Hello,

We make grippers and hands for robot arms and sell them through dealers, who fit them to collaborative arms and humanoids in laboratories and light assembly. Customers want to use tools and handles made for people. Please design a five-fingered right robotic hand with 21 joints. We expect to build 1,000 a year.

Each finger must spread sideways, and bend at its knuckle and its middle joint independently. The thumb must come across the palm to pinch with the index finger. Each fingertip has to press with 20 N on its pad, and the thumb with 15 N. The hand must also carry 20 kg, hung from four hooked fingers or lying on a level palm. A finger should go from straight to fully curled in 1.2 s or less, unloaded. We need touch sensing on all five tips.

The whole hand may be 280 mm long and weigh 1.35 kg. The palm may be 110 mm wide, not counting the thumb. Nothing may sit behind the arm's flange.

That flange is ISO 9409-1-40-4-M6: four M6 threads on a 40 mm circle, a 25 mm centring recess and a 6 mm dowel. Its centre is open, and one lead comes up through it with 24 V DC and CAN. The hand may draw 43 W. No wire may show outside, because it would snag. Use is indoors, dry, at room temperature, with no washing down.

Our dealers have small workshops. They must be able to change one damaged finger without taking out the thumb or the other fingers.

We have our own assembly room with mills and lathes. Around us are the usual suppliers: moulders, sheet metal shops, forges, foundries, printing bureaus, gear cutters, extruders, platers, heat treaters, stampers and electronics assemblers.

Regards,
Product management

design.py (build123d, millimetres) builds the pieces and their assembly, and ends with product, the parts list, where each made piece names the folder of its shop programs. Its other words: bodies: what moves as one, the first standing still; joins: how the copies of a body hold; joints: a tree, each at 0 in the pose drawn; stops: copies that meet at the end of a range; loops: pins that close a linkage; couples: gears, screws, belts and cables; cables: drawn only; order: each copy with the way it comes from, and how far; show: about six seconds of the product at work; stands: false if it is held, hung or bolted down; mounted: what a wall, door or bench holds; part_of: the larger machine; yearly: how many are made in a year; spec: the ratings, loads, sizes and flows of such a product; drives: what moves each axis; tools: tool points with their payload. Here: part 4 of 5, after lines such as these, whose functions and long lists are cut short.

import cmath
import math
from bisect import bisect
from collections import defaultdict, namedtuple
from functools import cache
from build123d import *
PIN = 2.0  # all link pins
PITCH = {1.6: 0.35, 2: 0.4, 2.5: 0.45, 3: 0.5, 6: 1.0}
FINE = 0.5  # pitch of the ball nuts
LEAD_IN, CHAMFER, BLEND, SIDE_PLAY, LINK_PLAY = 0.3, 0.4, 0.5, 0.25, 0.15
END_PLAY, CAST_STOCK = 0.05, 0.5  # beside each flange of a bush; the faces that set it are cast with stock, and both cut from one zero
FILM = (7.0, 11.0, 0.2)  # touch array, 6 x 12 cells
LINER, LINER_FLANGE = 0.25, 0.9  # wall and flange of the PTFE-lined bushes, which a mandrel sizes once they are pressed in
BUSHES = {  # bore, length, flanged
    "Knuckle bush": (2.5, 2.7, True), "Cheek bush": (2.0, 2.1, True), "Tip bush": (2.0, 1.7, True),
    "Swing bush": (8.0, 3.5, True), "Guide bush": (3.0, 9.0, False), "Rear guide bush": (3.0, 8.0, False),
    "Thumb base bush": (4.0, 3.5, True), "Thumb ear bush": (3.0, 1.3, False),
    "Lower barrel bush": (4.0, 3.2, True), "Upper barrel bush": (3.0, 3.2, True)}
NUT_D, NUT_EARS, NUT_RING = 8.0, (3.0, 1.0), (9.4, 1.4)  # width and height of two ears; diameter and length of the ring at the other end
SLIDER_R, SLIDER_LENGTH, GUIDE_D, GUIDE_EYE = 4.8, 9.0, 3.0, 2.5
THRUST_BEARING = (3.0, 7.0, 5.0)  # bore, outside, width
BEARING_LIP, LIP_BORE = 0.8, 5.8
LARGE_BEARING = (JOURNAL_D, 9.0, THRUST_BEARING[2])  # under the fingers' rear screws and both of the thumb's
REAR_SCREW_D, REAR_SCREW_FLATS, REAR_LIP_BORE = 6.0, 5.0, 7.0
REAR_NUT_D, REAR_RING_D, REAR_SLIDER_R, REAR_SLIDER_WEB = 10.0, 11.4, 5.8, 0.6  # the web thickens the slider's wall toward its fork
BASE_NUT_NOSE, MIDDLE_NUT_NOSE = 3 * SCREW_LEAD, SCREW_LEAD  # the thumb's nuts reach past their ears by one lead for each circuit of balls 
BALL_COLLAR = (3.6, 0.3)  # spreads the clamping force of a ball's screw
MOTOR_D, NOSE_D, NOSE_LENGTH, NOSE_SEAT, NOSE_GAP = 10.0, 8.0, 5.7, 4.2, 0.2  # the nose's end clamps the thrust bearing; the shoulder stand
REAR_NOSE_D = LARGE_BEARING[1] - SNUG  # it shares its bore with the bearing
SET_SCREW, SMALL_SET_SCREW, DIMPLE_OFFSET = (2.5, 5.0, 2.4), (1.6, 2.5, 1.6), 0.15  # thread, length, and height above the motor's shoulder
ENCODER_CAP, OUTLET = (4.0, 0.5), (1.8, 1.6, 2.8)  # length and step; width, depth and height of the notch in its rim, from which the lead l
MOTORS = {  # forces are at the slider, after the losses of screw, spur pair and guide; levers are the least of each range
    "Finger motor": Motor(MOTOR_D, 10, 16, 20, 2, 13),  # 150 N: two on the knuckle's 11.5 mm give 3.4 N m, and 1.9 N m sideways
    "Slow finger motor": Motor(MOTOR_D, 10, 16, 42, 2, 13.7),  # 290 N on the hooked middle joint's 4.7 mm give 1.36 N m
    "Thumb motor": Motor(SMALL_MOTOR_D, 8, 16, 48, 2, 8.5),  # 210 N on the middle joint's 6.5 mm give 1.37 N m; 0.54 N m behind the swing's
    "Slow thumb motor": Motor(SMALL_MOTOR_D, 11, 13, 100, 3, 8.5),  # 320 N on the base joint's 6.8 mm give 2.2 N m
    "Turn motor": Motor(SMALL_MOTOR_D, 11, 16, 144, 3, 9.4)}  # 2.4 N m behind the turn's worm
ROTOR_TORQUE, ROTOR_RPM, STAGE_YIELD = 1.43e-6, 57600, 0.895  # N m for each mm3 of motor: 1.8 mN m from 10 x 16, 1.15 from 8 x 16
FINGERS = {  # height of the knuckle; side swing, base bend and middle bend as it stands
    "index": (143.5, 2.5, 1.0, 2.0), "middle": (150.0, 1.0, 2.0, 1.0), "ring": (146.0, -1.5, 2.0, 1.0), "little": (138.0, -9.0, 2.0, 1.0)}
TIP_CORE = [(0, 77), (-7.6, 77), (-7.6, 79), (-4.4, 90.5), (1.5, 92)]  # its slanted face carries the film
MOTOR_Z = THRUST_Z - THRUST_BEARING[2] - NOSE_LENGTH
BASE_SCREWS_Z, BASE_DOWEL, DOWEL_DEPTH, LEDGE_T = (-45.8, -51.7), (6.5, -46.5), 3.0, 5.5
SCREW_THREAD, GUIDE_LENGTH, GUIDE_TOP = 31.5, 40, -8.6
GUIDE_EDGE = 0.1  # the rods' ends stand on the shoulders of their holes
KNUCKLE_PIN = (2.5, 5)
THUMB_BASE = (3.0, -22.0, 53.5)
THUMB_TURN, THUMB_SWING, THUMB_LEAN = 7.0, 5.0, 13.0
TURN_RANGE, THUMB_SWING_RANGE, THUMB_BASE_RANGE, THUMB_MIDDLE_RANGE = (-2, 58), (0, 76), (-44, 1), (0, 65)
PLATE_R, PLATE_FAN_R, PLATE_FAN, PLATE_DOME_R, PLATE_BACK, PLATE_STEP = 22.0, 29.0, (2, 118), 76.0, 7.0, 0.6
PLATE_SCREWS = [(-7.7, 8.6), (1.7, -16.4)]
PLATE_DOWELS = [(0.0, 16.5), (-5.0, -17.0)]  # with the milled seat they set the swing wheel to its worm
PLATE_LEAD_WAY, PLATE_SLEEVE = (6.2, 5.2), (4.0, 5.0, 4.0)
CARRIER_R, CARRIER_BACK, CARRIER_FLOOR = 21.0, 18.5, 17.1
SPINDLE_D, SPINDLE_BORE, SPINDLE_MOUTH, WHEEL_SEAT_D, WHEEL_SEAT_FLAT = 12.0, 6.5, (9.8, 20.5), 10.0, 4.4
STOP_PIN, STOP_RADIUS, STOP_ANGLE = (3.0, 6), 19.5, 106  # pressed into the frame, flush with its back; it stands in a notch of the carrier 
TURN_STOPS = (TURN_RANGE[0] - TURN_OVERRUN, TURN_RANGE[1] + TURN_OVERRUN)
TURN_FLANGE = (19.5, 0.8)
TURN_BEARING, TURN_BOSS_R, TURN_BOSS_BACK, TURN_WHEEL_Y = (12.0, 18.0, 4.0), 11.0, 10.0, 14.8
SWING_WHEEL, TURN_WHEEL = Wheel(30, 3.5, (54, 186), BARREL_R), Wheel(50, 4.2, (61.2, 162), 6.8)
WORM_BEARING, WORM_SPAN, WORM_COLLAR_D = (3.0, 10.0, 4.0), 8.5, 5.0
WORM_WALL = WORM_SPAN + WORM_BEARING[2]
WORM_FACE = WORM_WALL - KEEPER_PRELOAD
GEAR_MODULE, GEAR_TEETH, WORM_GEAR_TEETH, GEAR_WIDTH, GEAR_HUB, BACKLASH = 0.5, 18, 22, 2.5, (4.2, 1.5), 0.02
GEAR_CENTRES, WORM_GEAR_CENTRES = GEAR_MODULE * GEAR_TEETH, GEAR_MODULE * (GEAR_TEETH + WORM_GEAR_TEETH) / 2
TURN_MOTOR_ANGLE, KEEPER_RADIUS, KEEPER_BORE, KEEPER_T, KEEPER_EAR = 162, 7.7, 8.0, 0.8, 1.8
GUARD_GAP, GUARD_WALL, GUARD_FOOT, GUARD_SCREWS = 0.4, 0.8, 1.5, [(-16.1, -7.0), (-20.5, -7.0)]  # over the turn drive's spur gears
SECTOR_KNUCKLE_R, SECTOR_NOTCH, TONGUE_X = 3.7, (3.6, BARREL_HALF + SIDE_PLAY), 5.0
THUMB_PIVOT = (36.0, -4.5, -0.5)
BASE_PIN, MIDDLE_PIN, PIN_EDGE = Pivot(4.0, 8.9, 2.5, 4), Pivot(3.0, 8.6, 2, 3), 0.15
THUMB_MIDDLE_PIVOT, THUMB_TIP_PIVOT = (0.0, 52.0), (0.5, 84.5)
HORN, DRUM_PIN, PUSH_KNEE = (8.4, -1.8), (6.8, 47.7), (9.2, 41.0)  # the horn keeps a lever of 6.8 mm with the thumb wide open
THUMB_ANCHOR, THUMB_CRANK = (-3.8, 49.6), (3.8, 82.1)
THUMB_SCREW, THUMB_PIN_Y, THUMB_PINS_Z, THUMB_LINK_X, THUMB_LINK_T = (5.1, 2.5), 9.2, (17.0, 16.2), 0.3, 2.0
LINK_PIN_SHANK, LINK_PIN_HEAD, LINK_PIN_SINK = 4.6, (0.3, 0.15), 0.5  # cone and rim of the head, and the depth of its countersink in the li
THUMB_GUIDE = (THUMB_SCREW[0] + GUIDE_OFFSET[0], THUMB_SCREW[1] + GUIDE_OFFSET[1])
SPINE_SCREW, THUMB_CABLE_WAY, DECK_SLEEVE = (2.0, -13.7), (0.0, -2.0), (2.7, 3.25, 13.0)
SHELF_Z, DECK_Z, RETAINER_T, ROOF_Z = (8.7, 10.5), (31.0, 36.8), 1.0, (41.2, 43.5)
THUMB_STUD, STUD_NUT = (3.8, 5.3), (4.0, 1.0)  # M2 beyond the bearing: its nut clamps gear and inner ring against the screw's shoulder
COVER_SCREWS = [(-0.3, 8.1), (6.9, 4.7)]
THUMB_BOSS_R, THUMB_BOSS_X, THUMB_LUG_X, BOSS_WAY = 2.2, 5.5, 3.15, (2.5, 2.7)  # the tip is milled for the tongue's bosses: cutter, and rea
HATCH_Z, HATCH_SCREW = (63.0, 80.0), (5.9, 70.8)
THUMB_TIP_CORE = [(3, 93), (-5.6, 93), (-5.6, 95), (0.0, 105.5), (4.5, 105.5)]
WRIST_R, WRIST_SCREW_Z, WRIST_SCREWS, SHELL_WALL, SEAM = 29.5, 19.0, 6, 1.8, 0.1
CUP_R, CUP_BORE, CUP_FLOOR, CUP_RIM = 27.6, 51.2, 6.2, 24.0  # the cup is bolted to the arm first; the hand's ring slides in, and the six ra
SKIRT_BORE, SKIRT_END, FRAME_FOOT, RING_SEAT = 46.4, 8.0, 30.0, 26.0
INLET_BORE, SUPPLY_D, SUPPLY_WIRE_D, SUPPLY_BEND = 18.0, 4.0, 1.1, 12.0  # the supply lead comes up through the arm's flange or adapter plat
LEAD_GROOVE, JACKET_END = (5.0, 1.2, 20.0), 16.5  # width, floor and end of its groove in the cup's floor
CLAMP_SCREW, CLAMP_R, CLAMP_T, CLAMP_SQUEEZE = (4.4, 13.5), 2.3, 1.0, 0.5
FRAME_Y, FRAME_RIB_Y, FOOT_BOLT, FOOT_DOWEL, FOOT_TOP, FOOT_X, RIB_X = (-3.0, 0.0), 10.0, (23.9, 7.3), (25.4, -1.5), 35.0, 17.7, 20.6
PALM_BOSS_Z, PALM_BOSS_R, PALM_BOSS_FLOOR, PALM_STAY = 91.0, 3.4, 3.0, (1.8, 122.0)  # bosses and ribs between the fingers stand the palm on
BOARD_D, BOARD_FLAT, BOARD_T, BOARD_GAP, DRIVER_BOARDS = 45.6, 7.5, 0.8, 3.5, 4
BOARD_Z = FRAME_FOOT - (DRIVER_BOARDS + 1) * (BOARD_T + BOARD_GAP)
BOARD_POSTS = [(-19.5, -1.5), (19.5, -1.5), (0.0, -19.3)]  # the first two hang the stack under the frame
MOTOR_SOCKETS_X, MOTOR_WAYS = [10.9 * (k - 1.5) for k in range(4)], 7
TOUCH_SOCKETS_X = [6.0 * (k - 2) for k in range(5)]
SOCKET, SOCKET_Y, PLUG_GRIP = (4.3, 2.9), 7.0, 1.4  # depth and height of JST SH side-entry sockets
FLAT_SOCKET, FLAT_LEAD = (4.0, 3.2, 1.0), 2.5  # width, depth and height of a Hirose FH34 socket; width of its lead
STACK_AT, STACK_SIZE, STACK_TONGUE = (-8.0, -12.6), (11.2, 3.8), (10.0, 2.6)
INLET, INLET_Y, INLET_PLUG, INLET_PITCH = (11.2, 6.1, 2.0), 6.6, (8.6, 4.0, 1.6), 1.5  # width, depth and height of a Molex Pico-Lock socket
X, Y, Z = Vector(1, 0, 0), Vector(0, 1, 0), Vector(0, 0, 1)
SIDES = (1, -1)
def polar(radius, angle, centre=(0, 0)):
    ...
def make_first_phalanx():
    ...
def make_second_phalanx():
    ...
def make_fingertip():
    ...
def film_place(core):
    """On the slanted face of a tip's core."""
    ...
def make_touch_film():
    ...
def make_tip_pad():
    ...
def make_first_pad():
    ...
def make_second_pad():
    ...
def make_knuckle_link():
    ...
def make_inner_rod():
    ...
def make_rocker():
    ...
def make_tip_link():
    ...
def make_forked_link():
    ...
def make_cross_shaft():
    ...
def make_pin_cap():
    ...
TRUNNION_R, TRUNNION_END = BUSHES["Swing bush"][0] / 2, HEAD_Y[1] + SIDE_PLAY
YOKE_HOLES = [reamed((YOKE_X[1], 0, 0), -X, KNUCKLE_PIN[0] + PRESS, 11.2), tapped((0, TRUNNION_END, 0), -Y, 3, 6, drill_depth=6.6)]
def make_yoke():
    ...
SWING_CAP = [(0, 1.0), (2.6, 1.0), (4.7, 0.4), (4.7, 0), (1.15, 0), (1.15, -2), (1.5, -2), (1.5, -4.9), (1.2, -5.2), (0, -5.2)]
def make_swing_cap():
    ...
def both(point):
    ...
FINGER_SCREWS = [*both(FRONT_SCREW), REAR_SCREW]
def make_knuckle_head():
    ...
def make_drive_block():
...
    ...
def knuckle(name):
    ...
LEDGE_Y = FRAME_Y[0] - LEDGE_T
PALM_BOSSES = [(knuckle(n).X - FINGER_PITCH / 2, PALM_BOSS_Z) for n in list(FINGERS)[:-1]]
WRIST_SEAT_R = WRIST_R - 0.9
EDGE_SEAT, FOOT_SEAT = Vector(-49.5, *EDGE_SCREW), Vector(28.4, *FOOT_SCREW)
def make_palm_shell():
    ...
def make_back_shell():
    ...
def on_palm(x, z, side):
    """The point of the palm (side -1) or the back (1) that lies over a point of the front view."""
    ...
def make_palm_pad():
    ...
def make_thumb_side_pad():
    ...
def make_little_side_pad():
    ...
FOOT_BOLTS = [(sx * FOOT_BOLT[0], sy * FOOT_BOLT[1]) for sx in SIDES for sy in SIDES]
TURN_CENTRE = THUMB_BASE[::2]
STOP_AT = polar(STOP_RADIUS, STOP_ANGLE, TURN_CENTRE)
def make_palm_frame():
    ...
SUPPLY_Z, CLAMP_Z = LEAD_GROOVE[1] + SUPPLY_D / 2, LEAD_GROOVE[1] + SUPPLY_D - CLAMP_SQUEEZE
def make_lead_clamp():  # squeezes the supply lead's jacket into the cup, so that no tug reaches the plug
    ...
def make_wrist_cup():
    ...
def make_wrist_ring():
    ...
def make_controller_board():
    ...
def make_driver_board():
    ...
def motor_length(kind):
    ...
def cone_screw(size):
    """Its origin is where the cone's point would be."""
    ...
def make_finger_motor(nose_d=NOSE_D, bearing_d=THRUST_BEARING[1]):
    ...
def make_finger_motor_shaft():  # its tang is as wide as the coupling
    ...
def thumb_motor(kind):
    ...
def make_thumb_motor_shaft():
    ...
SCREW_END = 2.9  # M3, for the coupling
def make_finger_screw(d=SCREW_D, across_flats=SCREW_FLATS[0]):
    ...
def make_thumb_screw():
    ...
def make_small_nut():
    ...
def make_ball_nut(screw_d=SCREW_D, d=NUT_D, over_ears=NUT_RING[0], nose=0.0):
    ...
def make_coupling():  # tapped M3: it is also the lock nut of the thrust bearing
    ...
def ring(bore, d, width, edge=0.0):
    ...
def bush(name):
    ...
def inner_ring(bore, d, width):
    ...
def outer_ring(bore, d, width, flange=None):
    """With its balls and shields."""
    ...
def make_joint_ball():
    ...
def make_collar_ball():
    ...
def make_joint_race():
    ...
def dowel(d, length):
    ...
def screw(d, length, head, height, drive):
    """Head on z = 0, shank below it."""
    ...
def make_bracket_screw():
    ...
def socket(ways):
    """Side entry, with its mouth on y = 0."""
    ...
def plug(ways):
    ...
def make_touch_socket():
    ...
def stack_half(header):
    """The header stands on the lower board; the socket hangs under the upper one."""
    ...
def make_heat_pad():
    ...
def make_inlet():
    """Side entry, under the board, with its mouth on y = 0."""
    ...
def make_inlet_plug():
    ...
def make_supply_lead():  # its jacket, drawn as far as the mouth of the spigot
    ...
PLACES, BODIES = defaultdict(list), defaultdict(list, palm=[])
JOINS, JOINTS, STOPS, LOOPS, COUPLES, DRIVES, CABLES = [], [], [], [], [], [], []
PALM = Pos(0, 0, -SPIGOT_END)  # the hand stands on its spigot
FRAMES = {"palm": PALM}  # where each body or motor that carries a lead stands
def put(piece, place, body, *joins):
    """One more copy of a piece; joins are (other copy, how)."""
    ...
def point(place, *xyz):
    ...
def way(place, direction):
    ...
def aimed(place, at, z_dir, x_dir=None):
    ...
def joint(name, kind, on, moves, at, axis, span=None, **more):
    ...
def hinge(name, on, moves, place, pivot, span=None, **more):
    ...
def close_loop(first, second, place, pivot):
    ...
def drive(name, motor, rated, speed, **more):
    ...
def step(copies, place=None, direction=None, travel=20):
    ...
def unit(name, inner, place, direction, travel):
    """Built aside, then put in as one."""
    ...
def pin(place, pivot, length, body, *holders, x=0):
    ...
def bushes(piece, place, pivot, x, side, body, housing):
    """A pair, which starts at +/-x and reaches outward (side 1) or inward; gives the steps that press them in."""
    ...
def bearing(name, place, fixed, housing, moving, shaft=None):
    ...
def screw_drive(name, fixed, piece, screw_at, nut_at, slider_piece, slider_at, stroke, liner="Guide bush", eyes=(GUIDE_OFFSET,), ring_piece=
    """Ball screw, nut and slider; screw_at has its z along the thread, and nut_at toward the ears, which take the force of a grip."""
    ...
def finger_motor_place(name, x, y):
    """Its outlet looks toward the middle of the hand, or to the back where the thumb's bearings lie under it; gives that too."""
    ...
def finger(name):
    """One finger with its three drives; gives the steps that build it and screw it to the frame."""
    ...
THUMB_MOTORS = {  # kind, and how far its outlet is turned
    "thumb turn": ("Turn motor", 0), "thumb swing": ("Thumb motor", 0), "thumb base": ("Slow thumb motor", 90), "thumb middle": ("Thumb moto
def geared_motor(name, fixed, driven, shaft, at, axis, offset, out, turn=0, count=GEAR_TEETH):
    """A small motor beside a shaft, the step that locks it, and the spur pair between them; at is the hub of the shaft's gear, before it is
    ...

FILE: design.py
def worm_drive(name, fixed, housing, wheel, ratio, place, worm, motor, keeper, toward, angle):
    """The worm in its two bearings, with its motor; angle is the wheel's."""
    body, at = f"{name} worm", aimed(place, (0, *worm), -X, toward)
    shaft = put("Worm", at * Rot(0, 0, ratio * angle), body)
    far, near = (bearing("Worm bearing", at * Pos(0, 0, z), fixed, housing, body, shaft) for z in (-WORM_WALL, WORM_SPAN))
    joint(body, "hinge", fixed, body, at.position, way(at, Z))
    COUPLES.append({"follows": body, "drive": name, "ratio": ratio, "between": [shaft, wheel]})
    offset = point(at.inverse() * place, 0, *motor)
    parts, lock, gears = geared_motor(name, fixed, body, shaft, at * Pos(0, 0, WORM_WALL), Z, (offset.X, offset.Y), way(place, -Y), ratio * angle, WORM_GEAR_TEETH)
    keeper_at = aimed(place, (-WORM_FACE, *worm), -X, (0, *polar(1, keeper)))
    kept = [step(put("Worm keeper", keeper_at, fixed), at, Z), step([put("Keeper screw", keeper_at * Pos(s * KEEPER_RADIUS, 0, KEEPER_T), fixed) for s in SIDES], at, Z)]
    return parts, [step(housing), step(far, at, Z, 30), step(shaft, at, Z, 30), step(near, at, Z), *kept, step(parts, at, -Z, 40), lock, *(step(g, at, Z, 10) for g in gears)]


def thumb(frame):
    """The steps that go before the palm shell, and those after it."""
    base = PALM * Pos(THUMB_BASE)
    at_plate = base * Rot(0, THUMB_TURN, 0)
    at_sector = at_plate * Rot(0, 0, -THUMB_SWING)
    at = at_sector * Pos(THUMB_PIVOT) * Rot(0, THUMB_LEAN, 0) * Rot(0, 0, -90)
    b_plate, b_sector, b_first, b_second, b_tip, b_link = (f"thumb {b}" for b in ("plate", "sector", "first", "second", "tip", "tip link"))
    joint("thumb turn", "hinge", "palm", b_plate, base.position, -Y, TURN_STOPS, after={"thumb swing": 25})  # flat against the palm, the cover meets the hood
    joint("thumb swing", "hinge", b_plate, b_sector, base.position, way(at_plate, -Z), THUMB_SWING_RANGE)
    hinge("thumb base", b_sector, b_first, at, (0, 0), THUMB_BASE_RANGE)
    hinge("thumb middle", b_first, b_second, at, THUMB_MIDDLE_PIVOT, THUMB_MIDDLE_RANGE)
    hinge("thumb last", b_second, b_tip, at, THUMB_TIP_PIVOT, [-1, 76])
    hinge(b_link, b_first, b_link, at, THUMB_ANCHOR, [-2, 70])
    close_loop(b_link, b_tip, at, THUMB_CRANK)

    carrier, plate, sector = put("Thumb carrier", at_plate, b_plate), put("Thumb plate", at_plate, b_plate), put("Sector", at_sector, b_sector)
    axis_at = lambda y, s=1: aimed(at_plate, Y * (y - THUMB_BASE[1]), Y * s, X)
    front, rear = (bearing("Turn bearing", axis_at(y, s), "palm", frame, b_plate, carrier) for y, s in zip((FRAME_Y[0], TURN_BOSS_BACK), SIDES))
    turn_wheel = put("Turn wheel", axis_at(TURN_WHEEL_Y), b_plate, (carrier, "press"))
    stop_pin = put("Stop pin", aimed(PALM, (STOP_AT[0], FRAME_Y[1], STOP_AT[1]), -Y), "palm", (frame, "press"))
    STOPS.extend({"joint": "thumb turn", "at": turn, "between": [carrier, stop_pin]} for turn in TURN_STOPS)
    swing_wheel = put("Swing wheel", at_sector, b_sector)
    swing_shaft = put("Swing shaft", at_sector, b_sector, (sector, "press"), (swing_wheel, "press"))
    at_bracket = PALM * Pos(TURN_CENTRE[0], 0, TURN_CENTRE[1])
    bracket = put("Turn bracket", at_bracket, "palm")
    turn_motor, turn_box = worm_drive("thumb turn", "palm", bracket, turn_wheel, TURN_WHEEL.teeth, at_bracket, TURN_WORM, TURN_MOTOR, TURN_KEEPER, Z, -THUMB_TURN)
    turn_box.insert(1, step([put("Pin 6", aimed(at_bracket, (x, DOWEL_DEPTH, z), -Y), "palm", (bracket, "press")) for x, z in BRACKET_DOWELS], base, -Y))
    swing_motor, swing_box = worm_drive("thumb swing", b_plate, carrier, swing_wheel, SWING_WHEEL.teeth, at_plate, SWING_WORM, SWING_MOTOR, SWING_KEEPER, -Y, THUMB_SWING)
    swing_box.insert(2, step(put("Worm guard", at_plate * Pos(0, *SWING_WORM), b_plate, (carrier, "glue")), at_plate, -X, 30))
    swing_box.insert(1, step(front, base, Y, 25))  # pressed by its inner ring, with the bare carrier face down on the anvil
    drive("thumb turn", turn_motor, 2.2, 39)  # 15 N on the pad ask 1.4 to 2 N m
    drive("thumb swing", swing_motor, 0.53, 194)  # the thumb presses in line with this axis, which only places it; its worm holds side loads

    lower, deck, head, cover = (put(f"Thumb {p}", at, b_first) for p in ("frame", "deck", "head", "cover"))
    second, tip = put("Thumb middle", at, b_second), put("Thumb tip", at, b_tip)
    cartridge, screws = [step(deck)], []
    for s, label, piece, z, other, end in ((-1, "middle", "Thumb push link", THUMB_PINS_Z[1], b_second, DRUM_PIN), (1, "base", "Thumb base link", THUMB_PINS_Z[0], b_sector, HORN)):
        title, (x, y) = f"thumb {label}", both(THUMB_SCREW)[s < 0]
        screw_piece, nose = ("Thumb base screw", BASE_NUT_NOSE) if s > 0 else ("Thumb screw", MIDDLE_NUT_NOSE)
        above, below = (SLIDER_LENGTH / 2 + nose, NUT_END)[::s]
        stroke, slider_at = [round(z + above - DECK_Z[0], 2), round(z - below - SHELF_Z[1], 2)], at * Pos(x, y, z) * Rot(0, 180 * (s < 0), 0)
        spindle, slider, order = screw_drive(title, b_first, screw_piece, aimed(at, (x, y, DECK_Z[0] + BEARING_LIP), -Z, X), slider_at, "Thumb slider", slider_at, stroke)
        link_pin = put("Link pin", aimed(at, (s * (THUMB_LINK_X + LINK_PIN_SINK - LINK_PLAY), THUMB_PIN_Y, z), -X * s), f"{title} slider", (slider, "press"))
        link = put(piece, aimed(at, X * s * (THUMB_LINK_X + THUMB_LINK_T / 2), X, Y), f"{title} link")
        hinge(f"{title} link", f"{title} slider", f"{title} link", at, (THUMB_PIN_Y, z), [-15, 15])
        close_loop(f"{title} link", other, at, end)
        motor, lock, pair = geared_motor(title, b_first, f"{title} screw", spindle, at * Pos(x, y, DECK_Z[1]), -Z, (0, -GEAR_CENTRES), way(at, X * s))
        pinned = [step(link, at, Y), step(link_pin, at, -X * s)]
        geared = [*(step(g, at, Z, 6) for g in pair), step(put("Small nut", at * Pos(x, y, DECK_Z[1] + GEAR_LENGTH), f"{title} screw"), at, Z)]
        screws += [*unit(title, [*order, *pinned], at, -Z, 35), *geared] if s > 0 else [*unit(title, order, at, -Z, 35), *geared, *pinned]
        cartridge += [step(bearing("Large thrust bearing", at * Pos(x, y, DECK_Z[0] + BEARING_LIP), b_first, None, f"{title} screw"), at, Z), step(motor, at, -Z, 35), lock]
        drive(title, motor, *((2.0, 60) if s > 0 else (1.3, 140)))
    cartridge += [step(put("Bearing retainer", at * Pos(0, 0, DECK_Z[1]), b_first), at, Z), *screws]

    sides = lambda piece, x, p, body: [step(put(piece, aimed(at, (s * x, *p), X * s, Vector(0, 1, 2)), body), at, X * s) for s in SIDES]
    pivot = lambda name, size, p, body, holder, side: [step(put(f"{name} pivot pin", aimed(at, (0, *p), X), body, (holder, "press")), at, side, 25), *sides(f"{name} pivot screw", size.half, p, body)]
    link = put("Thumb tip link", aimed(at, (0, 0, 0), X, Y), b_link)
    pad = put("Thumb tip pad", at, b_tip, (tip, "glue"))
    end = [step(tip), step(link, at, -Z), step(pin(at, THUMB_CRANK, 6, b_tip, tip), at, -X), step(put("Touch film", at * film_place(THUMB_TIP_CORE), b_tip, (tip, "glue")), at, -Y), step(pad, at, -Y)]
    digit = [step(lower), *bushes("Thumb base bush", at, (0, 0), BASE_PIN.half - END_PLAY, -1, b_first, lower),
             step([put("Guide pillar", at * Pos(*p, SHELF_Z[1]), b_first) for p in both(THUMB_GUIDE)], at, Z), *unit("thumb drives", cartridge, at, Z, 45),
             step(put("Deck sleeve", at * Pos(*THUMB_CABLE_WAY, DECK_Z[0] - 0.5), b_first, (deck, "glue")), at, Z, 35),
             step(head, at, Z), *bushes("Thumb ear bush", at, THUMB_MIDDLE_PIVOT, MIDDLE_PIN.half - 0.1, -1, b_first, head),
             *(step(put(piece, at * Pos(*p, ROOF_Z[1]), b_first), at, Z, 35) for piece, spot in (("Spine screw", SPINE_SCREW), ("Pillar screw", THUMB_GUIDE)) for p in both(spot)),
             step(second, at, Z), *bushes("Cheek bush", at, THUMB_TIP_PIVOT, THUMB_BOSS_X + SIDE_PLAY - END_PLAY, -1, b_second, second),
             step(pin(at, DRUM_PIN, 10, b_second, second), at, -X), *pivot("Middle", MIDDLE_PIN, THUMB_MIDDLE_PIVOT, b_second, second, -X),
             *unit("thumb end", end, at, Vector(0, 1, 9), 50), step(pin(at, THUMB_ANCHOR, 6, b_first, head), at, -X), step(pin(at, THUMB_TIP_PIVOT, 12, b_tip, tip, x=-0.8), at, -X),
             step(put("Thumb hatch", at, b_second), at, Y), *sides("Hatch screw", HATCH_SEAT_X, HATCH_SCREW, b_second), step(put("Thumb middle pad", at, b_second, (second, "glue")), at, -Y),
             step(sector, at, -Z, 30), step(pin(at, HORN, 10, b_sector, sector), at, X), step(cover, at, Z, 125), *pivot("Base", BASE_PIN, (0, 0), b_sector, sector, X),
             *(x for p in COVER_SCREWS for x in sides("Cover screw", COVER_SEAT_X, p, b_first)), step(put("Thumb heel", at, b_first, (cover, "glue")), at, Y - Z),
             step(put("Thumb cover pad", at, b_first, (cover, "glue")), at, -Y),
             step(put("Groove strip", at_sector, b_sector, (sector, "glue")), at_sector, Y)]  # once the leads lie in the groove
    FRAMES.update({b_tip: at, b_second: at, b_first: at, b_sector: at_sector, b_plate: at_plate})

    barrel = [step(plate)]
    for s, piece in zip(SIDES, ("Upper barrel bush", "Lower barrel bush")):
        liner = put(piece, aimed(at_plate, Z * s * (SECTOR_NOTCH[1] - END_PLAY), -Z * s), b_plate, (plate, "press"))
        barrel.append({"put": [liner], "path": [way(at_plate, Z * s * (BUSHES[piece][1] + 0.3)), -Y * 10]})
    dowels = [put("Pin 5", aimed(at_plate, (x, PLATE_BACK + DOWEL_DEPTH, z), -Y), b_plate, (carrier, "press")) for x, z in PLATE_DOWELS]
    hub = [*swing_box, step(dowels, base, -Y), *unit("bushed plate", barrel, at_plate, -Y, 20),
           step([put("Frame screw", aimed(at_plate, (x, PLATE_SCREW_SEAT, z), -Y), b_plate) for x, z in PLATE_SCREWS], base, -Y), step(swing_wheel, base, -Y),
           step(put("Plate sleeve", aimed(at_plate, (PLATE_LEAD_WAY[0], PLATE_BACK, PLATE_LEAD_WAY[1]), -Y), b_plate, (plate, "glue")), base, -Y)]
    # The thumb base is pressed in with frame and turn wheel on the anvil, until the spindle's end meets it. A forked blade behind the carrier
    # pushes the front bearing by its flange, and is drawn out toward the wrist: no pressing force goes through the balls.
    inside = [step(stop_pin, base, Y), step(rear, base, Y), *unit("turn drive", turn_box, base, Y, 30),
              step([put("Bracket screw", aimed(at_bracket, (x, FRAME_Y[0], z), -Y), "palm") for x, z in BRACKET_SCREWS], base, -Y),
              {"put": [put("Gear guard", at_bracket, "palm")], "path": [-X * (GEAR_WIDTH + 0.3), Y * 30]},
              step([put("Guard screw", aimed(at_bracket, (x, GUARD_FOOT, z), Y), "palm") for x, z in GUARD_SCREWS], base, Y), step(turn_wheel, base, Z, 30), *unit("thumb base", hub, base, -Y, 40)]
    return inside, [*unit("thumb", digit, base, -Y, 40), step(swing_shaft, at_plate, -Z, 70)]


def wrist():
    """The boards, stacked under the frame and plugged while the wrist is open: the steps, and where each lead ends."""
    here, order, plugging, ends = PALM, [], [], []
    for level in range(DRIVER_BOARDS + 1):
        z, last = BOARD_Z + level * (BOARD_T + BOARD_GAP), level == DRIVER_BOARDS
        kind, row = ("Motor", MOTOR_SOCKETS_X) if level else ("Touch", TOUCH_SOCKETS_X)
        board = put("Driver board" if level else "Controller board", here * Pos(0, 0, z), "palm")
        soldered = lambda piece, place: put(piece, here * place, "palm", (board, "solder"))
        mouths = [Pos(x, SOCKET_Y, z + BOARD_T) for x in row]
        over = [*(soldered(f"{kind} socket", m) for m in mouths), soldered("Stack header", Pos(*STACK_AT, z + BOARD_T))]
        under = [soldered("Stack connector", Pos(*STACK_AT, z - BOARD_GAP))] if level else [soldered("Inlet", Pos(0, INLET_Y, z)), put("Heat pad", here, "palm", (board, "glue"))]
        card = [step(board), step(over, here, Z), step(under, here, -Z)]
        order += unit(f"board {level + 1}", card, here, Z, 35) if level else card
        order.append(step([put("Board spacer", here * Pos(*p, z + BOARD_T), "palm") for p in BOARD_POSTS[:2 if last else 3]], here, Z))
        if level:
            plugs = [put("Motor plug", here * m, "palm", (s, "press")) for m, s in zip(mouths, over)]
            if last:  # under the gear guard: plugged before the stack is screwed up
                order.append(step(plugs, here, Y))
            else:
                plugging.insert(0, {"put": plugs, "path": [Y * 3.7, -Z * 30]})
        ends.append([point(m, 0, PLUG_GRIP, SOCKET[1] / 2) if level else point(m, 0, 0, FLAT_SOCKET[2] / 2) for m in mouths])
    from_below = lambda piece, p: put(piece, aimed(here, (*p, BOARD_Z), -Z), "palm")
    order += [step(from_below("Stack screw", BOARD_POSTS[2]), here, -Z, 30), step(put("Small nut", here * Pos(*BOARD_POSTS[2], z + BOARD_T), "palm"), here, Z)]
    return [*unit("boards", order, here, -Z, 40), step([from_below("Wrist screw", p) for p in BOARD_POSTS[:2]], here, -Z, 40), *plugging], ends

def hand():
    here = PALM
    frame, palm, back, wrist_ring, cup = (put(p, here, "palm") for p in ("Palm frame", "Palm shell", "Back shell", "Wrist ring", "Wrist cup"))
    fingers = [x for name in FINGERS for x in finger(name)]
    thumb_base, thumb_digit = thumb(frame)
    boards, ends = wrist()
    wire(ends)
    shell_screw = lambda seat, out, piece="Shell screw": step(put(piece, aimed(here, seat, out), "palm"), here, out)
    dowels = [put("Pin 6", aimed(here, (*p, FRAME_FOOT + DOWEL_DEPTH), -Z), "palm", (wrist_ring, "press")) for p in both(FOOT_DOWEL)]
    lead_clamp = put("Lead clamp", here * Pos(0, 0, CLAMP_Z), "palm")
    on_arm = [step(cup), step(put("Supply lead", here, "palm", (lead_clamp, "clamp")), here, Z, 30), step(lead_clamp, here, Z, 30), step([put("Clamp screw", here * Pos(*p, CLAMP_Z + CLAMP_T), "palm") for p in both(CLAMP_SCREW)], here, Z, 30)]
    plug_in = {"put": [put("Inlet plug", here * Pos(0, INLET_Y, BOARD_Z), "palm", ("Inlet-1", "press"))], "path": [Y * (INLET_PLUG[1] + 0.5), -Z * 20]}
    return [step(frame), *thumb_base, *fingers, step(palm, here, -Y, 50),
            step([put("Frame screw", aimed(here, (x, LEDGE_Y - PALM_BOSS_FLOOR, z), -Y), "palm") for x, z in PALM_BOSSES], here, -Y), step(put("Palm pad", here, "palm", (palm, "glue")), here, -Y),
            *thumb_digit, *boards, *unit("ring", [step(wrist_ring), step(dowels, here, Z)], here, -Z, 40),
            step([put("Frame screw", aimed(here, (*p, RING_SEAT), -Z), "palm") for p in FOOT_BOLTS], here, -Z, 40),
            step(back, here, Y, 50), shell_screw(FOOT_SEAT, X), shell_screw(EDGE_SEAT, -X, "Edge screw"), step([put(p, here, "palm", (back, "glue")) for p in ("Thumb side pad", "Little side pad")], here, Y),
            plug_in, *unit("cup", on_arm, here, -Z, 40), *(shell_screw(w * WRIST_SEAT_R + Z * WRIST_SCREW_Z, w) for w in wrist_ways())]


# ======== Leads

MOTOR_LEAD_D, TOUCH_LEAD_T, PLUG_BEND = 1.6, 0.2, 5.0  # three AWG 28 phases and four AWG 32 encoder wires, PTFE; a flat polyimide strip
LANE_PITCH, HARNESS_Y, HARNESS_Z = 1.8, 22.0, 36.0
LANES = [[(0.4, 15.4), (-0.7, 14.2), (-1.6, 13), (0.1, 13.5)], [(2.9, 23.6), (2, 23.6), (0.4, 23.6), (0, HARNESS_Y)],  # for each column of plugs, from below: pitches beside it, and y
         [(-2.2, 23.6), (-1.3, 23.6), (0.9, HARNESS_Y), (0, HARNESS_Y)], [(-5, 23.2), (-4, HARNESS_Y), (-3, 21.6), None]]


def via(body, *stations, place=None):
    """Stations are (point, direction) in the body's own coordinates."""
    place = place or FRAMES[body]
    return [[body, point(place, p), way(place, Vector(d)).normalized()] for p, d in stations]


def film_edge(core):
    return point(film_place(core), 0, -FILM[1] / 2, FILM[2] / 2)


def finger_touch_lead(name, s):
    """From the film past the three pivots, and down between two modules. It is stuck to the back of the first phalanx, beside the inner rod's eye."""
    return [*via(f"{name} tip", (film_edge(TIP_CORE), -Z), ((0, -6.0, 75.6), (0, 0.4, -1))),
            *via(f"{name} second", ((0, -5.5, 72.6), -Z), ((0, -7.2, 67), -Z), ((0, -5.4, 56), (0, 0.2, -1)), ((0, -4.15, 48.5), -Z)),
            *via(f"{name} first", ((0, -5, 41), -Z), ((2.4 * s, 3.4, 25), -Z), ((2.4 * s, 3.4, 16), -Z), ((2 * s, 2, 6), (0, -0.2, -1))),
            *via(f"{name} yoke", ((2 * s, 1, -1.5), -Z)),
            *via("palm", ((8.8 * s, 6.3, -6.5), (0.6 * s, 1, 0)), ((9.5 * s, 10.5, -11), -Z), ((9.5 * s, 11.5, -76), -Z), place=PALM * Pos(knuckle(name)))]


def from_outlet(body, place, kind, sideways):
    """The start of a motor's lead, which leaves the notch sideways or along the axis."""
    floor, end = MOTORS[kind].d / 2 - ENCODER_CAP[1] - OUTLET[1], -motor_length(kind)
    if sideways:
        return via(body, ((0, floor, end + OUTLET[2] / 2), Y), place=place)
    return via(body, *(((0, floor + OUTLET[0] / 2, end + z), -Z) for z in (OUTLET[2], 1)), place=place)


def finger_motor_leads(name):
    end, leads = MOTOR_Z - motor_length("Finger motor"), []
    for x, y in sorted(FINGER_SCREWS, reverse=name == "ring"):
        place, to_back = finger_motor_place(name, x, y)
        past_rear = via("palm", ((1.25 * x, 8.5, end - 3), (0, 0.6, -1)), place=PALM * Pos(knuckle(name))) if to_back else []
        leads.append(from_outlet("palm", place, "Finger motor", to_back) + past_rear)
    return leads


def through_spindle(x, z):
    return via("thumb plate", ((x, SPINDLE_MOUTH[1] + 3, z), Y)) + via("palm", ((x, SPINDLE_Y[2], z), Y), place=PALM * Pos(THUMB_BASE))


def through_thumb_base(u, v):
    """Along the sector's groove, over the worm's guard, and through the hollow spindle; u and v place a lead in the bundle."""
    y, z = SECTOR_LEAD_WAY
    return [*via("thumb sector", ((24.9, y + u, z + v), -X), ((12.3, y + u, z + v), -X)),
            *via("thumb plate", ((PLATE_LEAD_WAY[0] + u, 3.6, PLATE_LEAD_WAY[1] - 0.5 + v), (0.2, 1, 0.6)), ((4.1 + u, SWING_WORM[0], 6 + v), (-0.4, 1, 0)),
                 ((1.5 + u, CARRIER_FLOOR + 0.7 * v, 3.9 + 0.6 * v), (-0.4, 1, -1))), *through_spindle(0.8 + u, 1.2 + v)]


def thumb_touch_lead():
    return [*via("thumb tip", (film_edge(THUMB_TIP_CORE), (0, -0.5, -1)), ((0, -5.2, 92.2), (0, 0.4, -1))),
            *via("thumb second", ((0, -2.6, 80), -Z), ((2.4, -3, 70), -Z), ((2.2, 2.3, 53), -Z)),
            *via("thumb first", ((0.6, 0.2, 48), (-0.3, -0.7, -1)), ((*THUMB_CABLE_WAY, 44.2), -Z), ((*THUMB_CABLE_WAY, 11), -Z)), *through_thumb_base(0, 0.9)]


def thumb_motor_leads():
    """Of the swing motor, the two bending motors and the turn motor."""
    y, start = SWING_MOTOR[0], lambda name, body, sideways: from_outlet(body, FRAMES[f"{name} motor"], THUMB_MOTORS[name][0], sideways)
    swing = start("thumb swing", "thumb plate", True) + via("thumb plate", ((16.6, y, 0), Z), ((9, y, 10.6), -X), ((4, 11.7, 11), -X), ((-1.8, 14.7, 6), (0, 0.8, -1)),
                ((-1.5, CARRIER_FLOOR + 0.4, 3.6), (0, 1, -0.8))) + through_spindle(-1.7, 1.2) + via("palm", ((-2.7, 22.6, 50.6), (-1, 0, -1)), ((-15.4, 16.4, 45.4), (-0.4, -0.7, -1)))
    bending = [start(name, "thumb first", False) + through_thumb_base(-0.85 * s, 0) for name, s in zip(("thumb base", "thumb middle"), SIDES)]
    turn = start("thumb turn", "palm", True) + via("palm", ((20.6, 13, 35.2), (-0.7, 0.5, -1)), ((18.2, 12.5, 29.7), (-0.6, -1, -1.5)))
    return [swing, *bending, turn]


def supply_wire(side, outer):
    """From the clamped jacket to the plug, in a loop on the cup's floor that lets the hand be plugged in before it slides home."""
    z, d = BOARD_Z - INLET[2] / 2, SUPPLY_WIRE_D + 0.2
    pin_x, u = INLET_PITCH * (0.5 + outer), d * outer
    stations = [((0.7, JACKET_END, SUPPLY_Z + d / 2 - u), Y), ((1.4, 20.2 + u, CUP_FLOOR + 0.8), (0.5, 0.2, 1)), ((5.2, 20.5 + u, z + 1.8), (1, -0.1, 0)),
                ((9.5 + u, 16.3, z), (0, -1, 0)), ((6, 12.8 - u, z), -X), ((pin_x, INLET_Y + PLUG_GRIP, z), -Y)]
    return via("palm", *(((side * x, y, z), (side * a, b, c)) for (x, y, z), (a, b, c) in stations))


def wire(ends):
    """The leads pass behind or beside the thumb's turn drive, and run down the wrist side by side to their sockets."""
    def lead(d, finish, route, end, lane=None):
        down = []
        if lane:
            x, y = lane
            reach = route[-1][1].X - x
            if route[-1][1].Z > point(PALM, THUMB_BASE).Z + 3 and y >= HARNESS_Y:
                down.append(((x + 0.6 * reach, y + 1 - 0.1 * abs(reach), TURN_CENTRE[1] - 5.4), (-0.06 * reach, 0.1, -1)))
            down.append(((x, y, HARNESS_Z), -Z))
            if end.Z + PLUG_BEND < RING_SEAT:
                down.append((((x + end.X) / 2, min(y, end.Y + PLUG_BEND + 2), end.Z + PLUG_BEND), (0, 0.05 * (end.Y + PLUG_BEND - y), -1)))
            elif y >= HARNESS_Y:
                down.append((((x + 3 * end.X) / 4, TURN_WHEEL_Y + 0.7, end.Z), (0.1 * (end.X - x), -1, 0)))
        CABLES.append({"d": d, "finish": finish, "through": route + via("palm", *down, (end, -Y))})

    CABLES.extend({"d": SUPPLY_WIRE_D, "finish": "black rubber", "through": supply_wire(side, outer)} for side in SIDES for outer in (0, 1))
    names = list(FINGERS)[::-1]
    touch = [finger_touch_lead(name, s) for name, s in zip(names, (1, 1, -1, -1))]
    for route, end in zip([*touch[:3], thumb_touch_lead(), touch[3]], ends[0]):
        lead(TOUCH_LEAD_T, "#b8731e plastic", route, end, (1 + 0.45 * end.X, HARNESS_Y + 1.2))
    for column, (name, thumb_lead) in enumerate(zip(names, thumb_motor_leads())):
        for row, route, lane in zip(ends[1:], [*finger_motor_leads(name), thumb_lead], LANES[column]):
            lead(MOTOR_LEAD_D, "black rubber", route, row[column], lane and (row[column].X + lane[0] * LANE_PITCH, lane[1]))


ORDER = hand()


def copies(name, piece):
    return [place * piece for place in PLACES[name]]


if __name__ == "__main__":
    assembly = Compound(children=[
        *copies("Palm frame", make_palm_frame()),  # Palm frame
        *copies("Wrist cup", make_wrist_cup()),  # Wrist cup
        *copies("Wrist ring", make_wrist_ring()),  # Wrist ring
        *copies("Lead clamp", make_lead_clamp()),  # Lead clamp
        *copies("Palm shell", make_palm_shell()),  # Palm shell
        *copies("Back shell", make_back_shell()),  # Back shell
        *copies("Palm pad", make_palm_pad()),  # Palm pad
        *copies("Thumb side pad", make_thumb_side_pad()),  # Thumb side pad
        *copies("Little side pad", make_little_side_pad()),  # Little side pad
        *copies("Controller board", make_controller_board()),  # Controller board
        *copies("Driver board", make_driver_board()),  # Driver board
        *copies("Drive block", make_drive_block()),  # Drive block
        *copies("Knuckle head", make_knuckle_head()),  # Knuckle head
        *copies("Front slider", make_front_slider()),  # Front slider
        *copies("Rear slider", make_rear_slider()),  # Rear slider
        *copies("Nut ring", make_nut_ring()),  # Nut ring
        *copies("Rear nut ring", make_rear_nut_ring()),  # Rear nut ring
        *copies("Coupling", make_coupling()),  # Coupling
        *copies("Yoke", make_yoke()),  # Yoke
        *copies("Swing cap", make_swing_cap()),  # Swing cap
        *copies("First phalanx", make_first_phalanx()),  # First phalanx
        *copies("Second phalanx", make_second_phalanx()),  # Second phalanx
        *copies("Fingertip", make_fingertip()),  # Fingertip
        *copies("First pad", make_first_pad()),  # First pad
        *copies("Second pad", make_second_pad()),  # Second pad
        *copies("Tip pad", make_tip_pad()),  # Tip pad
        *copies("Cross shaft", make_cross_shaft()),  # Cross shaft
        *copies("Pin cap", make_pin_cap()),  # Pin cap
        *copies("Knuckle link", make_knuckle_link()),  # Knuckle link
        *copies("Inner rod", make_inner_rod()),  # Inner rod
        *copies("Rocker", make_rocker()),  # Rocker
        *copies("Forked link", make_forked_link()),  # Forked link
        *copies("Tip link", make_tip_link()),  # Tip link
        *copies("Turn bracket", make_turn_bracket()),  # Turn bracket
        *copies("Thumb carrier", make_thumb_carrier()),  # Thumb carrier
        *copies("Thumb plate", make_thumb_plate()),  # Thumb plate
        *copies("Worm", make_worm()),  # Worm
        *copies("Turn wheel", make_turn_wheel()),  # Turn wheel
        *copies("Swing wheel", make_swing_wheel()),  # Swing wheel
        *copies("Swing shaft", make_swing_shaft()),  # Swing shaft
        *copies("Spur gear", make_spur_gear()),  # Spur gear
        *copies("Large spur gear", make_large_spur_gear()),  # Large spur gear
        *copies("Worm keeper", make_worm_keeper()),  # Worm keeper
        *copies("Gear guard", make_gear_guard()),  # Gear guard
        *copies("Worm guard", make_worm_guard()),  # Worm guard
        *copies("Sector", make_sector()),  # Sector
        *copies("Groove strip", make_groove_strip()),  # Groove strip
        *copies("Base pivot pin", make_base_pivot_pin()),  # Base pivot pin
        *copies("Middle pivot pin", make_middle_pivot_pin()),  # Middle pivot pin
        *copies("Thumb frame", make_thumb_frame()),  # Thumb frame
        *copies("Thumb deck", make_thumb_deck()),  # Thumb deck
        *copies("Bearing retainer", make_bearing_retainer()),  # Bearing retainer
        *copies("Thumb head", make_thumb_head()),  # Thumb head
        *copies("Guide pillar", make_guide_pillar()),  # Guide pillar
        *copies("Thumb slider", make_thumb_slider()),  # Thumb slider
        *copies("Link pin", make_link_pin()),  # Link pin
        *copies("Thumb base link", make_thumb_base_link()),  # Thumb base link
        *copies("Thumb push link", make_thumb_push_link()),  # Thumb push link
        *copies("Thumb tip link", make_thumb_tip_link()),  # Thumb tip link
        *copies("Thumb cover", make_thumb_cover()),  # Thumb cover
        *copies("Thumb heel", make_thumb_heel()),  # Thumb heel
        *copies("Thumb middle", make_thumb_middle()),  # Thumb middle
        *copies("Thumb hatch", make_thumb_hatch()),  # Thumb hatch
        *copies("Thumb tip", make_thumb_tip()),  # Thumb tip
        *copies("Thumb cover pad", make_thumb_cover_pad()),  # Thumb cover pad
        *copies("Thumb middle pad", make_thumb_middle_pad()),  # Thumb middle pad
        *copies("Thumb tip pad", make_thumb_tip_pad()),  # Thumb tip pad
        *copies("Finger motor", make_finger_motor()),  # Finger motor
        *copies("Finger motor shaft", make_finger_motor_shaft()),  # Finger motor shaft
        *copies("Thumb motor", thumb_motor("Thumb motor")),  # Thumb motor
        *copies("Thumb motor shaft", make_thumb_motor_shaft()),  # Thumb motor shaft
        *copies("Slow finger motor", make_finger_motor(REAR_NOSE_D, LARGE_BEARING[1])),  # Slow finger motor
        *copies("Slow finger motor shaft", make_finger_motor_shaft()),  # Slow finger motor shaft
        *copies("Turn motor", thumb_motor("Turn motor")),  # Turn motor
        *copies("Turn motor shaft", make_thumb_motor_shaft()),  # Turn motor shaft
        *copies("Slow thumb motor", thumb_motor("Slow thumb motor")),  # Slow thumb motor
        *copies("Slow thumb motor shaft", make_thumb_motor_shaft()),  # Slow thumb motor shaft
        *copies("Finger screw", make_finger_screw()),  # Finger screw
        *copies("Rear finger screw", make_finger_screw(REAR_SCREW_D, REAR_SCREW_FLATS)),  # Rear finger screw
        *copies("Thumb screw", make_thumb_screw()),  # Thumb screw
        *copies("Thumb base screw", make_thumb_screw()),  # Thumb base screw
        *copies("Joint ball", make_joint_ball()),  # Joint ball
        *copies("Joint race", make_joint_race()),  # Joint race
        *copies("Collar ball", make_collar_ball()),  # Collar ball
        *copies("Collar race", make_joint_race()),  # Collar race
        *copies("Touch film", make_touch_film()),  # Touch film
        *copies("Stack connector", stack_half(False)),  # Stack connector
        *copies("Stack header", stack_half(True)),  # Stack header
        *copies("Heat pad", make_heat_pad()),  # Heat pad
        *copies("Inlet", make_inlet()),  # Inlet
        *copies("Inlet plug", make_inlet_plug()),  # Inlet plug
        *copies("Supply lead", make_supply_lead()),  # Supply lead
        *copies("Finger nut", make_ball_nut()),  # Finger nut
        *copies("Rear finger nut", make_ball_nut(REAR_SCREW_D, REAR_NUT_D, REAR_RING_D)),  # Rear finger nut
        *copies("Thumb nut", make_ball_nut(nose=MIDDLE_NUT_NOSE)),  # Thumb nut
        *copies("Thumb base nut", make_ball_nut(nose=BASE_NUT_NOSE)),  # Thumb base nut
        *copies("Thrust bearing outer ring", outer_ring(*THRUST_BEARING)),  # Thrust bearing outer ring
        *copies("Thrust bearing inner ring", inner_ring(*THRUST_BEARING)),  # Thrust bearing inner ring
        *copies("Large thrust bearing outer ring", outer_ring(*LARGE_BEARING)),  # Large thrust bearing outer ring
        *copies("Large thrust bearing inner ring", inner_ring(*LARGE_BEARING)),  # Large thrust bearing inner ring
        *copies("Swing bush", bush("Swing bush")),  # Swing bush
        *copies("Knuckle bush", bush("Knuckle bush")),  # Knuckle bush
        *copies("Cheek bush", bush("Cheek bush")),  # Cheek bush
        *copies("Tip bush", bush("Tip bush")),  # Tip bush
        *copies("Guide bush", bush("Guide bush")),  # Guide bush
        *copies("Rear guide bush", bush("Rear guide bush")),  # Rear guide bush
        *copies("Thumb base bush", bush("Thumb base bush")),  # Thumb base bush
        *copies("Thumb ear bush", bush("Thumb ear bush")),  # Thumb ear bush
        *copies("Lower barrel bush", bush("Lower barrel bush")),  # Lower barrel bush
        *copies("Upper barrel bush", bush("Upper barrel bush")),  # Upper barrel bush
        *copies("Deck sleeve", ring(*DECK_SLEEVE)),  # Deck sleeve
        *copies("Plate sleeve", ring(*PLATE_SLEEVE)),  # Plate sleeve
        *copies("Turn bearing outer ring", outer_ring(*TURN_BEARING, TURN_FLANGE)),  # Turn bearing outer ring
        *copies("Turn bearing inner ring", inner_ring(*TURN_BEARING)),  # Turn bearing inner ring
        *copies("Worm bearing outer ring", outer_ring(*WORM_BEARING)),  # Worm bearing outer ring
        *copies("Worm bearing inner ring", inner_ring(*WORM_BEARING)),  # Worm bearing inner ring
        *copies("Motor socket", socket(MOTOR_WAYS)),  # Motor socket
        *copies("Motor plug", plug(MOTOR_WAYS)),  # Motor plug
        *copies("Touch socket", make_touch_socket()),  # Touch socket
        *copies("Board spacer", ring(2.2, 4, BOARD_GAP)),  # Board spacer
        *copies("Guide rod", ring(0, GUIDE_D, GUIDE_LENGTH, GUIDE_EDGE)),  # Guide rod
        *copies("Knuckle pin", dowel(*KNUCKLE_PIN)),  # Knuckle pin
        *copies("Stop pin", dowel(*STOP_PIN)),  # Stop pin
        *copies("Pin 5", dowel(PIN, 5)),  # Pin 5
        *copies("Pin 6", dowel(PIN, 6)),  # Pin 6
        *copies("Pin 7", dowel(PIN, 7)),  # Pin 7
        *copies("Pin 10", dowel(PIN, 10)),  # Pin 10
        *copies("Pin 12", dowel(PIN, 12)),  # Pin 12
        *copies("Pin 14", dowel(PIN, 14)),  # Pin 14
        *copies("Ball eye screw", screw(2, 7, BALL_COLLAR[0], 1.1, "socket")),  # Ball eye screw
        *copies("Module screw", screw(3, 10, 5.5, 3, "socket")),  # Module screw
        *copies("Frame screw", screw(2, 8, 3.8, 2, "socket")),  # Frame screw
        *copies("Spine screw", screw(2, 16, 3.8, 2, "socket")),  # Spine screw
        *copies("Pillar screw", screw(1.6, 16, 3, 1.6, "socket")),  # Pillar screw
        *copies("Wrist screw", screw(2, 25, 3.8, 2, "socket")),  # Wrist screw
        *copies("Edge screw", screw(2, 3.5, 2.8, 0.9, "slot")),  # Edge screw
        *copies("Stack screw", screw(2, 20, 3.8, 2, "socket")),  # Stack screw
        *copies("Bracket screw", make_bracket_screw()),  # Bracket screw
        *copies("Keeper screw", screw(1.6, 3, 2.8, 0.5, "cross")),  # Keeper screw
        *copies("Small nut", make_small_nut()),  # Small nut
        *copies("Hatch screw", screw(1.6, 4, 3.2, 1.3, "cross")),  # Hatch screw
        *copies("Shell screw", screw(2, 5, 2.8, 0.9, "slot")),  # Shell screw
        *copies("Cover screw", screw(1.6, 3, 2.8, 0.5, "cross")),  # Cover screw
        *copies("Clamp screw", screw(2, 5, 2.8, 0.9, "slot")),  # Clamp screw
        *copies("Guard screw", screw(1.6, 4, 3.2, 1.3, "cross")),  # Guard screw
        *copies("Set screw", cone_screw(SET_SCREW)),  # Set screw
        *copies("Small set screw", cone_screw(SMALL_SET_SCREW)),  # Small set screw
        *copies("Base pivot screw", screw(BASE_PIN.thread, BASE_PIN.screw, 4.5, 2.5, "socket")),  # Base pivot screw
        *copies("Middle pivot screw", screw(MIDDLE_PIN.thread, MIDDLE_PIN.screw, 3.9, 1, "slot")),  # Middle pivot screw
    ])

GREY, BRIGHT, RUBBER, ALLOY = "#a9aaa8 paint", "stainless steel", "#423e41 rubber", "aluminium"
CAST = "aluminium A356"  # aged to T6 at the foundry, which is no step of the programs
WROUGHT, STAINLESS, BAR, TOUGH = "aluminium 6061-T6", "stainless steel 304", "stainless steel 303", "stainless steel 420"  # 420 bar and sheet are bought quenched and tempered; castings are toughened


def thread(male, d, start, end, pitch=None):
    return {"male": male, "d": d, "pitch": pitch or PITCH[d], "from": [0, 0, start], "to": [0, 0, end]}


def made(material, finish, *names, **more):
    return {n: {"folder": n.lower().replace(" ", "_"), "material": material, "finish": finish, **more} for n in names}


def bought(what, grams, finish="steel", material="steel", **more):
    return {"bought": what, "grams": grams, "finish": finish, "material": material, **more}


def rings(name, what, grams):
    return {f"{name} outer ring": bought(what, 0.7 * grams), f"{name} inner ring": bought(what, 0.3 * grams)}


def gear_motor(name):
    m = MOTORS[name]
    torque = ROTOR_TORQUE * math.pi * m.d ** 2 / 4 * m.rotor * m.ratio * STAGE_YIELD ** m.stages
    amps, shaft = (0.9, 0.3) if m.d == MOTOR_D else (0.6, 0.6)
    what = f"brushless planetary gear motor {m.d:g} x {motor_length(name):g} mm, {m.ratio}:1, 12 V, {amps} A, {ROTOR_RPM / m.ratio:.0f} rpm idle, {torque:.3f} N m, absolute rotor encoder"
    return {name: bought(what, m.grams, "blackened steel"), f"{name} shaft": bought(what, shaft)}


def cone_point(size):
    d, length, _ = size
    return bought(f"cone-point set screw ISO 4027 M{d:g} x {length:g}, 45H", round(0.004 * d * d * length, 2), "blackened steel", threads=[thread(True, d, d / 2, length)])


def hard_pin(d, length):
    return bought(f"hardened dowel pin {d:g} m6 x {length}, steel", round(0.0061 * d * d * length, 2), "ground steel", "hardened steel, 60 HRC")


def lined_bush(bore, length, flanged):
    what = f"{'flanged ' * flanged}thin-wall composite bush {bore:g} x {bore + 2 * LINER:g} x {length:g}"
    return bought(what, round(0.005 * (bore + LINER) * length, 2), "blackened steel", "stainless steel strip with PTFE lining")


LONG_SCREW = "miniature ball screw 4 x 1 with nut of 3 circuits, stroke 21, Ca 0.29 kN, C0a 0.42 kN"
THICK_SCREW = "miniature ball screw 6 x 1 with nut of 3 circuits, stroke 21, Ca 0.54 kN, C0a 0.94 kN"
SHORT_SCREW = "miniature ball screw 4 x 1 with nut of 4 circuits, stroke 9, Ca 0.37 kN, C0a 0.56 kN"
LONG_NUT_SCREW = "miniature ball screw 4 x 1 with nut of 6 circuits, stroke 7, Ca 0.52 kN, C0a 0.84 kN"
SPHERICAL = "spherical plain bearing 2 x 5 x 2.8, hardened stainless, PTFE-lined"
GRASP, HOOK_TORQUE = on_palm(-5, 115, -1), 1.1
OPEN = {d["joint"]: 0 for d in DRIVES}
SPREAD = {**OPEN, "index swing": 9, "middle swing": 3, "ring swing": -2, "little swing": -3, "thumb base": -35}
OPPOSED = {**OPEN, "index swing": 3, "thumb swing": 62, "thumb base": -8}
PINCH = {**OPPOSED, "index base": 39, "index middle": 50, "thumb middle": 21}
WIDE = {**OPEN, "thumb swing": 58, "thumb base": -40}
FIST = {**WIDE, "thumb turn": 30, **{f"{n} {j}": v for n in FINGERS for j, v in (("base", 60), ("middle", 80))}}
GRIP = {**FIST, "thumb middle": 45}

product = {
    "name": "Five-finger linkage hand, right, 21 joints",
    "yearly": 1000,
    "pieces": {
        **made(CAST, GREY, "Palm shell", "Back shell", "First phalanx", "Second phalanx", "Fingertip", "Thumb plate", "Sector", "Thumb cover", "Thumb heel", "Thumb head", "Thumb middle", "Thumb tip"),
        **made(CAST, "black paint", "Turn bracket"),
        **made(TOUGH, "black paint", "Knuckle head"),  # toughened to 28 HRC at the foundry, before it is machined, which is no step of its program
        **made(TOUGH, BRIGHT, "Rear slider"),  # toughened like the knuckle's head
        **made("case-hardening steel 16MnCr5", "blackened steel", "Spur gear", "Large spur gear"),  # 700 MPa on the flanks at most; greased
        **made("PA12", "black plastic", "Gear guard"),
        **made(WROUGHT, ALLOY, "Wrist cup", "Wrist ring", "Thumb carrier", "Thumb deck", "Drive block"),
        **made(WROUGHT, GREY, "Thumb hatch"),
        **made(WROUGHT, "black anodised aluminium", "Palm frame", "Front slider"),
        **made("aluminium 7075-T6", "black anodised aluminium", "Thumb slider"),
        **made("phosphor bronze", "bronze", "Turn wheel"),
        **made("phosphor bronze", "chrome", "Swing wheel"),
        **made(STAINLESS, BRIGHT, "Knuckle link", "Inner rod", "Rocker", "Tip link", "Thumb tip link", "Lead clamp", "Worm guard"),
        **made(TOUGH, BRIGHT, "Thumb base link", "Forked link", "Thumb push link", "Worm", "Swing shaft", "Base pivot pin", "Middle pivot pin", "Link pin"),
        **made("stainless spring steel 301", BRIGHT, "Bearing retainer", "Worm keeper"),

        **made(TOUGH, BRIGHT, "Yoke", threads=[{"male": False, "d": 3, "pitch": PITCH[3], "from": [0, TRUNNION_END, 0], "to": [0, TRUNNION_END - YOKE_HOLES[1].depth, 0]}]),
        **made(BAR, BRIGHT, "Swing cap", threads=[thread(True, 3, SWING_CAP[6][1], SWING_CAP[-1][1])]),
        **made(TOUGH, BRIGHT, "Guide pillar", threads=[thread(True, 2, PILLAR[6][1], PILLAR[-1][1])]),
        **made(CAST, GREY, "Thumb frame", threads=[{"male": False, "d": 2, "pitch": PITCH[2], "from": [*p, SHELF_Z[1]], "to": [*p, SHELF_Z[1] - PILLAR_TAP]} for p in both(THUMB_GUIDE)]),
        **made(BAR, BRIGHT, "Cross shaft", "Pin cap", "Coupling", "Nut ring", "Rear nut ring"),
        **made("silicone", RUBBER, "Palm pad", "Thumb side pad", "Little side pad", "First pad", "Second pad", "Tip pad", "Thumb cover pad", "Thumb middle pad", "Thumb tip pad"),
        **made("FR4", "green", "Controller board", "Driver board"),
        # Gear motors, ball screws with their thrust bearings, and ball eyes are made to order: their sizes and ratings are estimates
        **{piece: words for name in MOTORS for piece, words in gear_motor(name).items()},
        "Finger screw": bought(LONG_SCREW, 3.3, threads=[thread(True, 3, -THRUST_BEARING[2], -THRUST_BEARING[2] - SCREW_END)]),
        "Finger nut": bought(LONG_SCREW, 3, threads=[thread(True, NUT_D, -NUT_END, 1 - SLIDER_LENGTH / 2, FINE)]),
        "Rear finger screw": bought(THICK_SCREW, 6.8, threads=[thread(True, 3, -THRUST_BEARING[2], -THRUST_BEARING[2] - SCREW_END)]),
        "Rear finger nut": bought(THICK_SCREW, 4.1, threads=[thread(True, REAR_NUT_D, -NUT_END, 1 - SLIDER_LENGTH / 2, FINE)]),
        "Thumb screw": bought(SHORT_SCREW, 2.4, threads=[thread(True, 2, *(-THRUST_BEARING[2] - z for z in THUMB_STUD))]),
        "Thumb nut": bought(SHORT_SCREW, 3.3, threads=[thread(True, NUT_D, -NUT_END, 1 - SLIDER_LENGTH / 2, FINE)]),
        "Thumb base screw": bought(LONG_NUT_SCREW, 2.4, threads=[thread(True, 2, *(-THRUST_BEARING[2] - z for z in THUMB_STUD))]),
        "Thumb base nut": bought(LONG_NUT_SCREW, 3.9, threads=[thread(True, NUT_D, -NUT_END, 1 - SLIDER_LENGTH / 2, FINE)]),
        **rings("Thrust bearing", "double-row angular contact ball bearing 3 x 7 x 5", 0.9),
        **rings("Large thrust bearing", "double-row angular contact ball bearing 3 x 9 x 5, 60 degrees, 8 balls of 1/16 inch a row, Ca 0.9 kN, C0a 0.9 kN", 1.7),
        "Deck sleeve": bought("silicone cable sleeve 2.7 x 3.3, cut to length", 0.04, "black rubber", "silicone"),
        "Plate sleeve": bought("silicone cable sleeve 4 x 5, cut to length", 0.03, "black rubber", "silicone"),
        "Groove strip": bought("silicone strip 3 x 1.5, cut to length", 0.05, "black rubber", "silicone"),
        **rings("Turn bearing", "flanged thin-section ball bearing F6701-ZZ, 12 x 18 x 4", 3.4),
        **rings("Worm bearing", "angular contact ball bearing 723, 3 x 10 x 4, 25 degrees", 1.6),  # C0 about 200 N: 500 N of thrust at rest, against 133 N
        "Joint race": bought(SPHERICAL, 0.1, BRIGHT),
        "Joint ball": bought(SPHERICAL, 0.15, BRIGHT),
        "Collar race": bought(SPHERICAL + ", with collar", 0.1, BRIGHT),
        "Collar ball": bought(SPHERICAL + ", with collar", 0.17, BRIGHT),
        **{name: lined_bush(*sizes) for name, sizes in BUSHES.items()},
        "Touch film": bought("piezoresistive touch sensor, 6 x 12 cells, 3.3 V, with I2C readout and a bare four-track flat lead 2.5 wide", 0.1, "#b8731e plastic", "polyimide"),
        "Motor socket": bought("JST SM07B-SRSS-TB socket, 7 ways", 0.17, "white plastic", "PA6"),
        "Motor plug": bought("JST SHR-07V plug, keyed", 0.1, "white plastic", "PA6"),
        "Touch socket": bought("Hirose FH34SRJ-4S-0.5SH flat lead socket, 4 ways", 0.02, "black plastic", "PA6"),
        "Stack connector": bought("Hirose DF12-36DS-0.5V board-to-board socket, 36 ways", 0.15, "black plastic", "PA6"),
        "Stack header": bought("Hirose DF12(3.5)-36DP-0.5V board-to-board header, 36 ways, 3.5 mm mated", 0.15, "black plastic", "PA6"),
        "Heat pad": bought("self-adhesive thermal gap pad, 6 W/m K, 2.5 mm", 0.5, "grey rubber", "silicone"),
        "Inlet": bought("Molex Pico-Lock 504050-0491 socket, 4 ways, 3 A: 24 V and CAN", 0.3, "black plastic", "PA6"),
        "Inlet plug": bought("Molex Pico-Lock 504051-0401 plug, keyed, with two latches", 0.1, "black plastic", "PA6"),
        "Supply lead": bought("robot cable 4 x AWG 24, jacket 4 mm, with a screw-locking M8 plug at the arm's end", 0.5, "black rubber", "TPU"),
        "Board spacer": bought("round brass spacer 2.2 x 4 x 3.5", 0.26, "brass", "brass"),
        "Guide rod": bought(f"hardened ground shaft 3 h6 x {GUIDE_LENGTH}", 2.2, "ground steel", "hardened steel, 60 HRC"),
        "Knuckle pin": hard_pin(*KNUCKLE_PIN),
        "Stop pin": hard_pin(*STOP_PIN),
        **{f"Pin {n}": hard_pin(PIN, n) for n in (5, 6, 7, 10, 12, 14)},
        "Ball eye screw": bought("fitted screw M2 x 7, plain for 3, low head with hexagon socket, 12.9", 0.2, "steel", threads=[thread(True, 2, -3, -7)]),
        "Module screw": {"bought": "ISO4762 M3x10", "finish": "blackened steel"},
        "Frame screw": {"bought": "ISO4762 M2x8", "finish": "blackened steel"},
        "Spine screw": {"bought": "ISO4762 M2x16"},
        "Pillar screw": {"bought": "ISO4762 M1.6x16"},
        "Wrist screw": {"bought": "ISO4762 M2x25"},
        "Stack screw": {"bought": "ISO4762 M2x20"},
        "Bracket screw": {"bought": "ISO10642 M2x8"},
        "Small nut": {"bought": "ISO4035 M2"},
        "Hatch screw": {"bought": "ISO7045 M1.6x4"},
        "Guard screw": {"bought": "ISO7045 M1.6x4"},
        "Set screw": cone_point(SET_SCREW),
        "Small set screw": cone_point(SMALL_SET_SCREW),
        **{name: bought(f"small-head screw M2 x {n:g}, head 2.8, slotted, 10.9", 0.13, finish, threads=[thread(True, 2, 0, -n)])
           for name, n, finish in (("Shell screw", 5, "blackened steel"), ("Clamp screw", 5, "blackened steel"), ("Edge screw", 3.5, "steel"))},
        **dict.fromkeys(("Cover screw", "Keeper screw"), bought("precision pan screw JCIS 10-70 type 2, M1.6 x 3, head 2.8 x 0.5", 0.06, "blackened steel", threads=[thread(True, 1.6, 0, -3)])),
        "Base pivot screw": {"bought": f"ISO4762 M{BASE_PIN.thread}x{BASE_PIN.screw}", "finish": BRIGHT},
        "Middle pivot screw": bought("low-head slotted screw M2 x 3, head 3.9 x 1, A2", 0.15, BRIGHT, threads=[thread(True, MIDDLE_PIN.thread, 0, -MIDDLE_PIN.screw)]),
    },
    "bodies": BODIES,
    # Every thread is tightened to torque with medium threadlocker; the joins don't list it
    "joins": JOINS,
    "joints": JOINTS,  # a finger has its whole side swing only if its neighbour gives way
    "stops": STOPS,
    "loops": LOOPS,
    "couples": COUPLES,
    "drives": DRIVES,
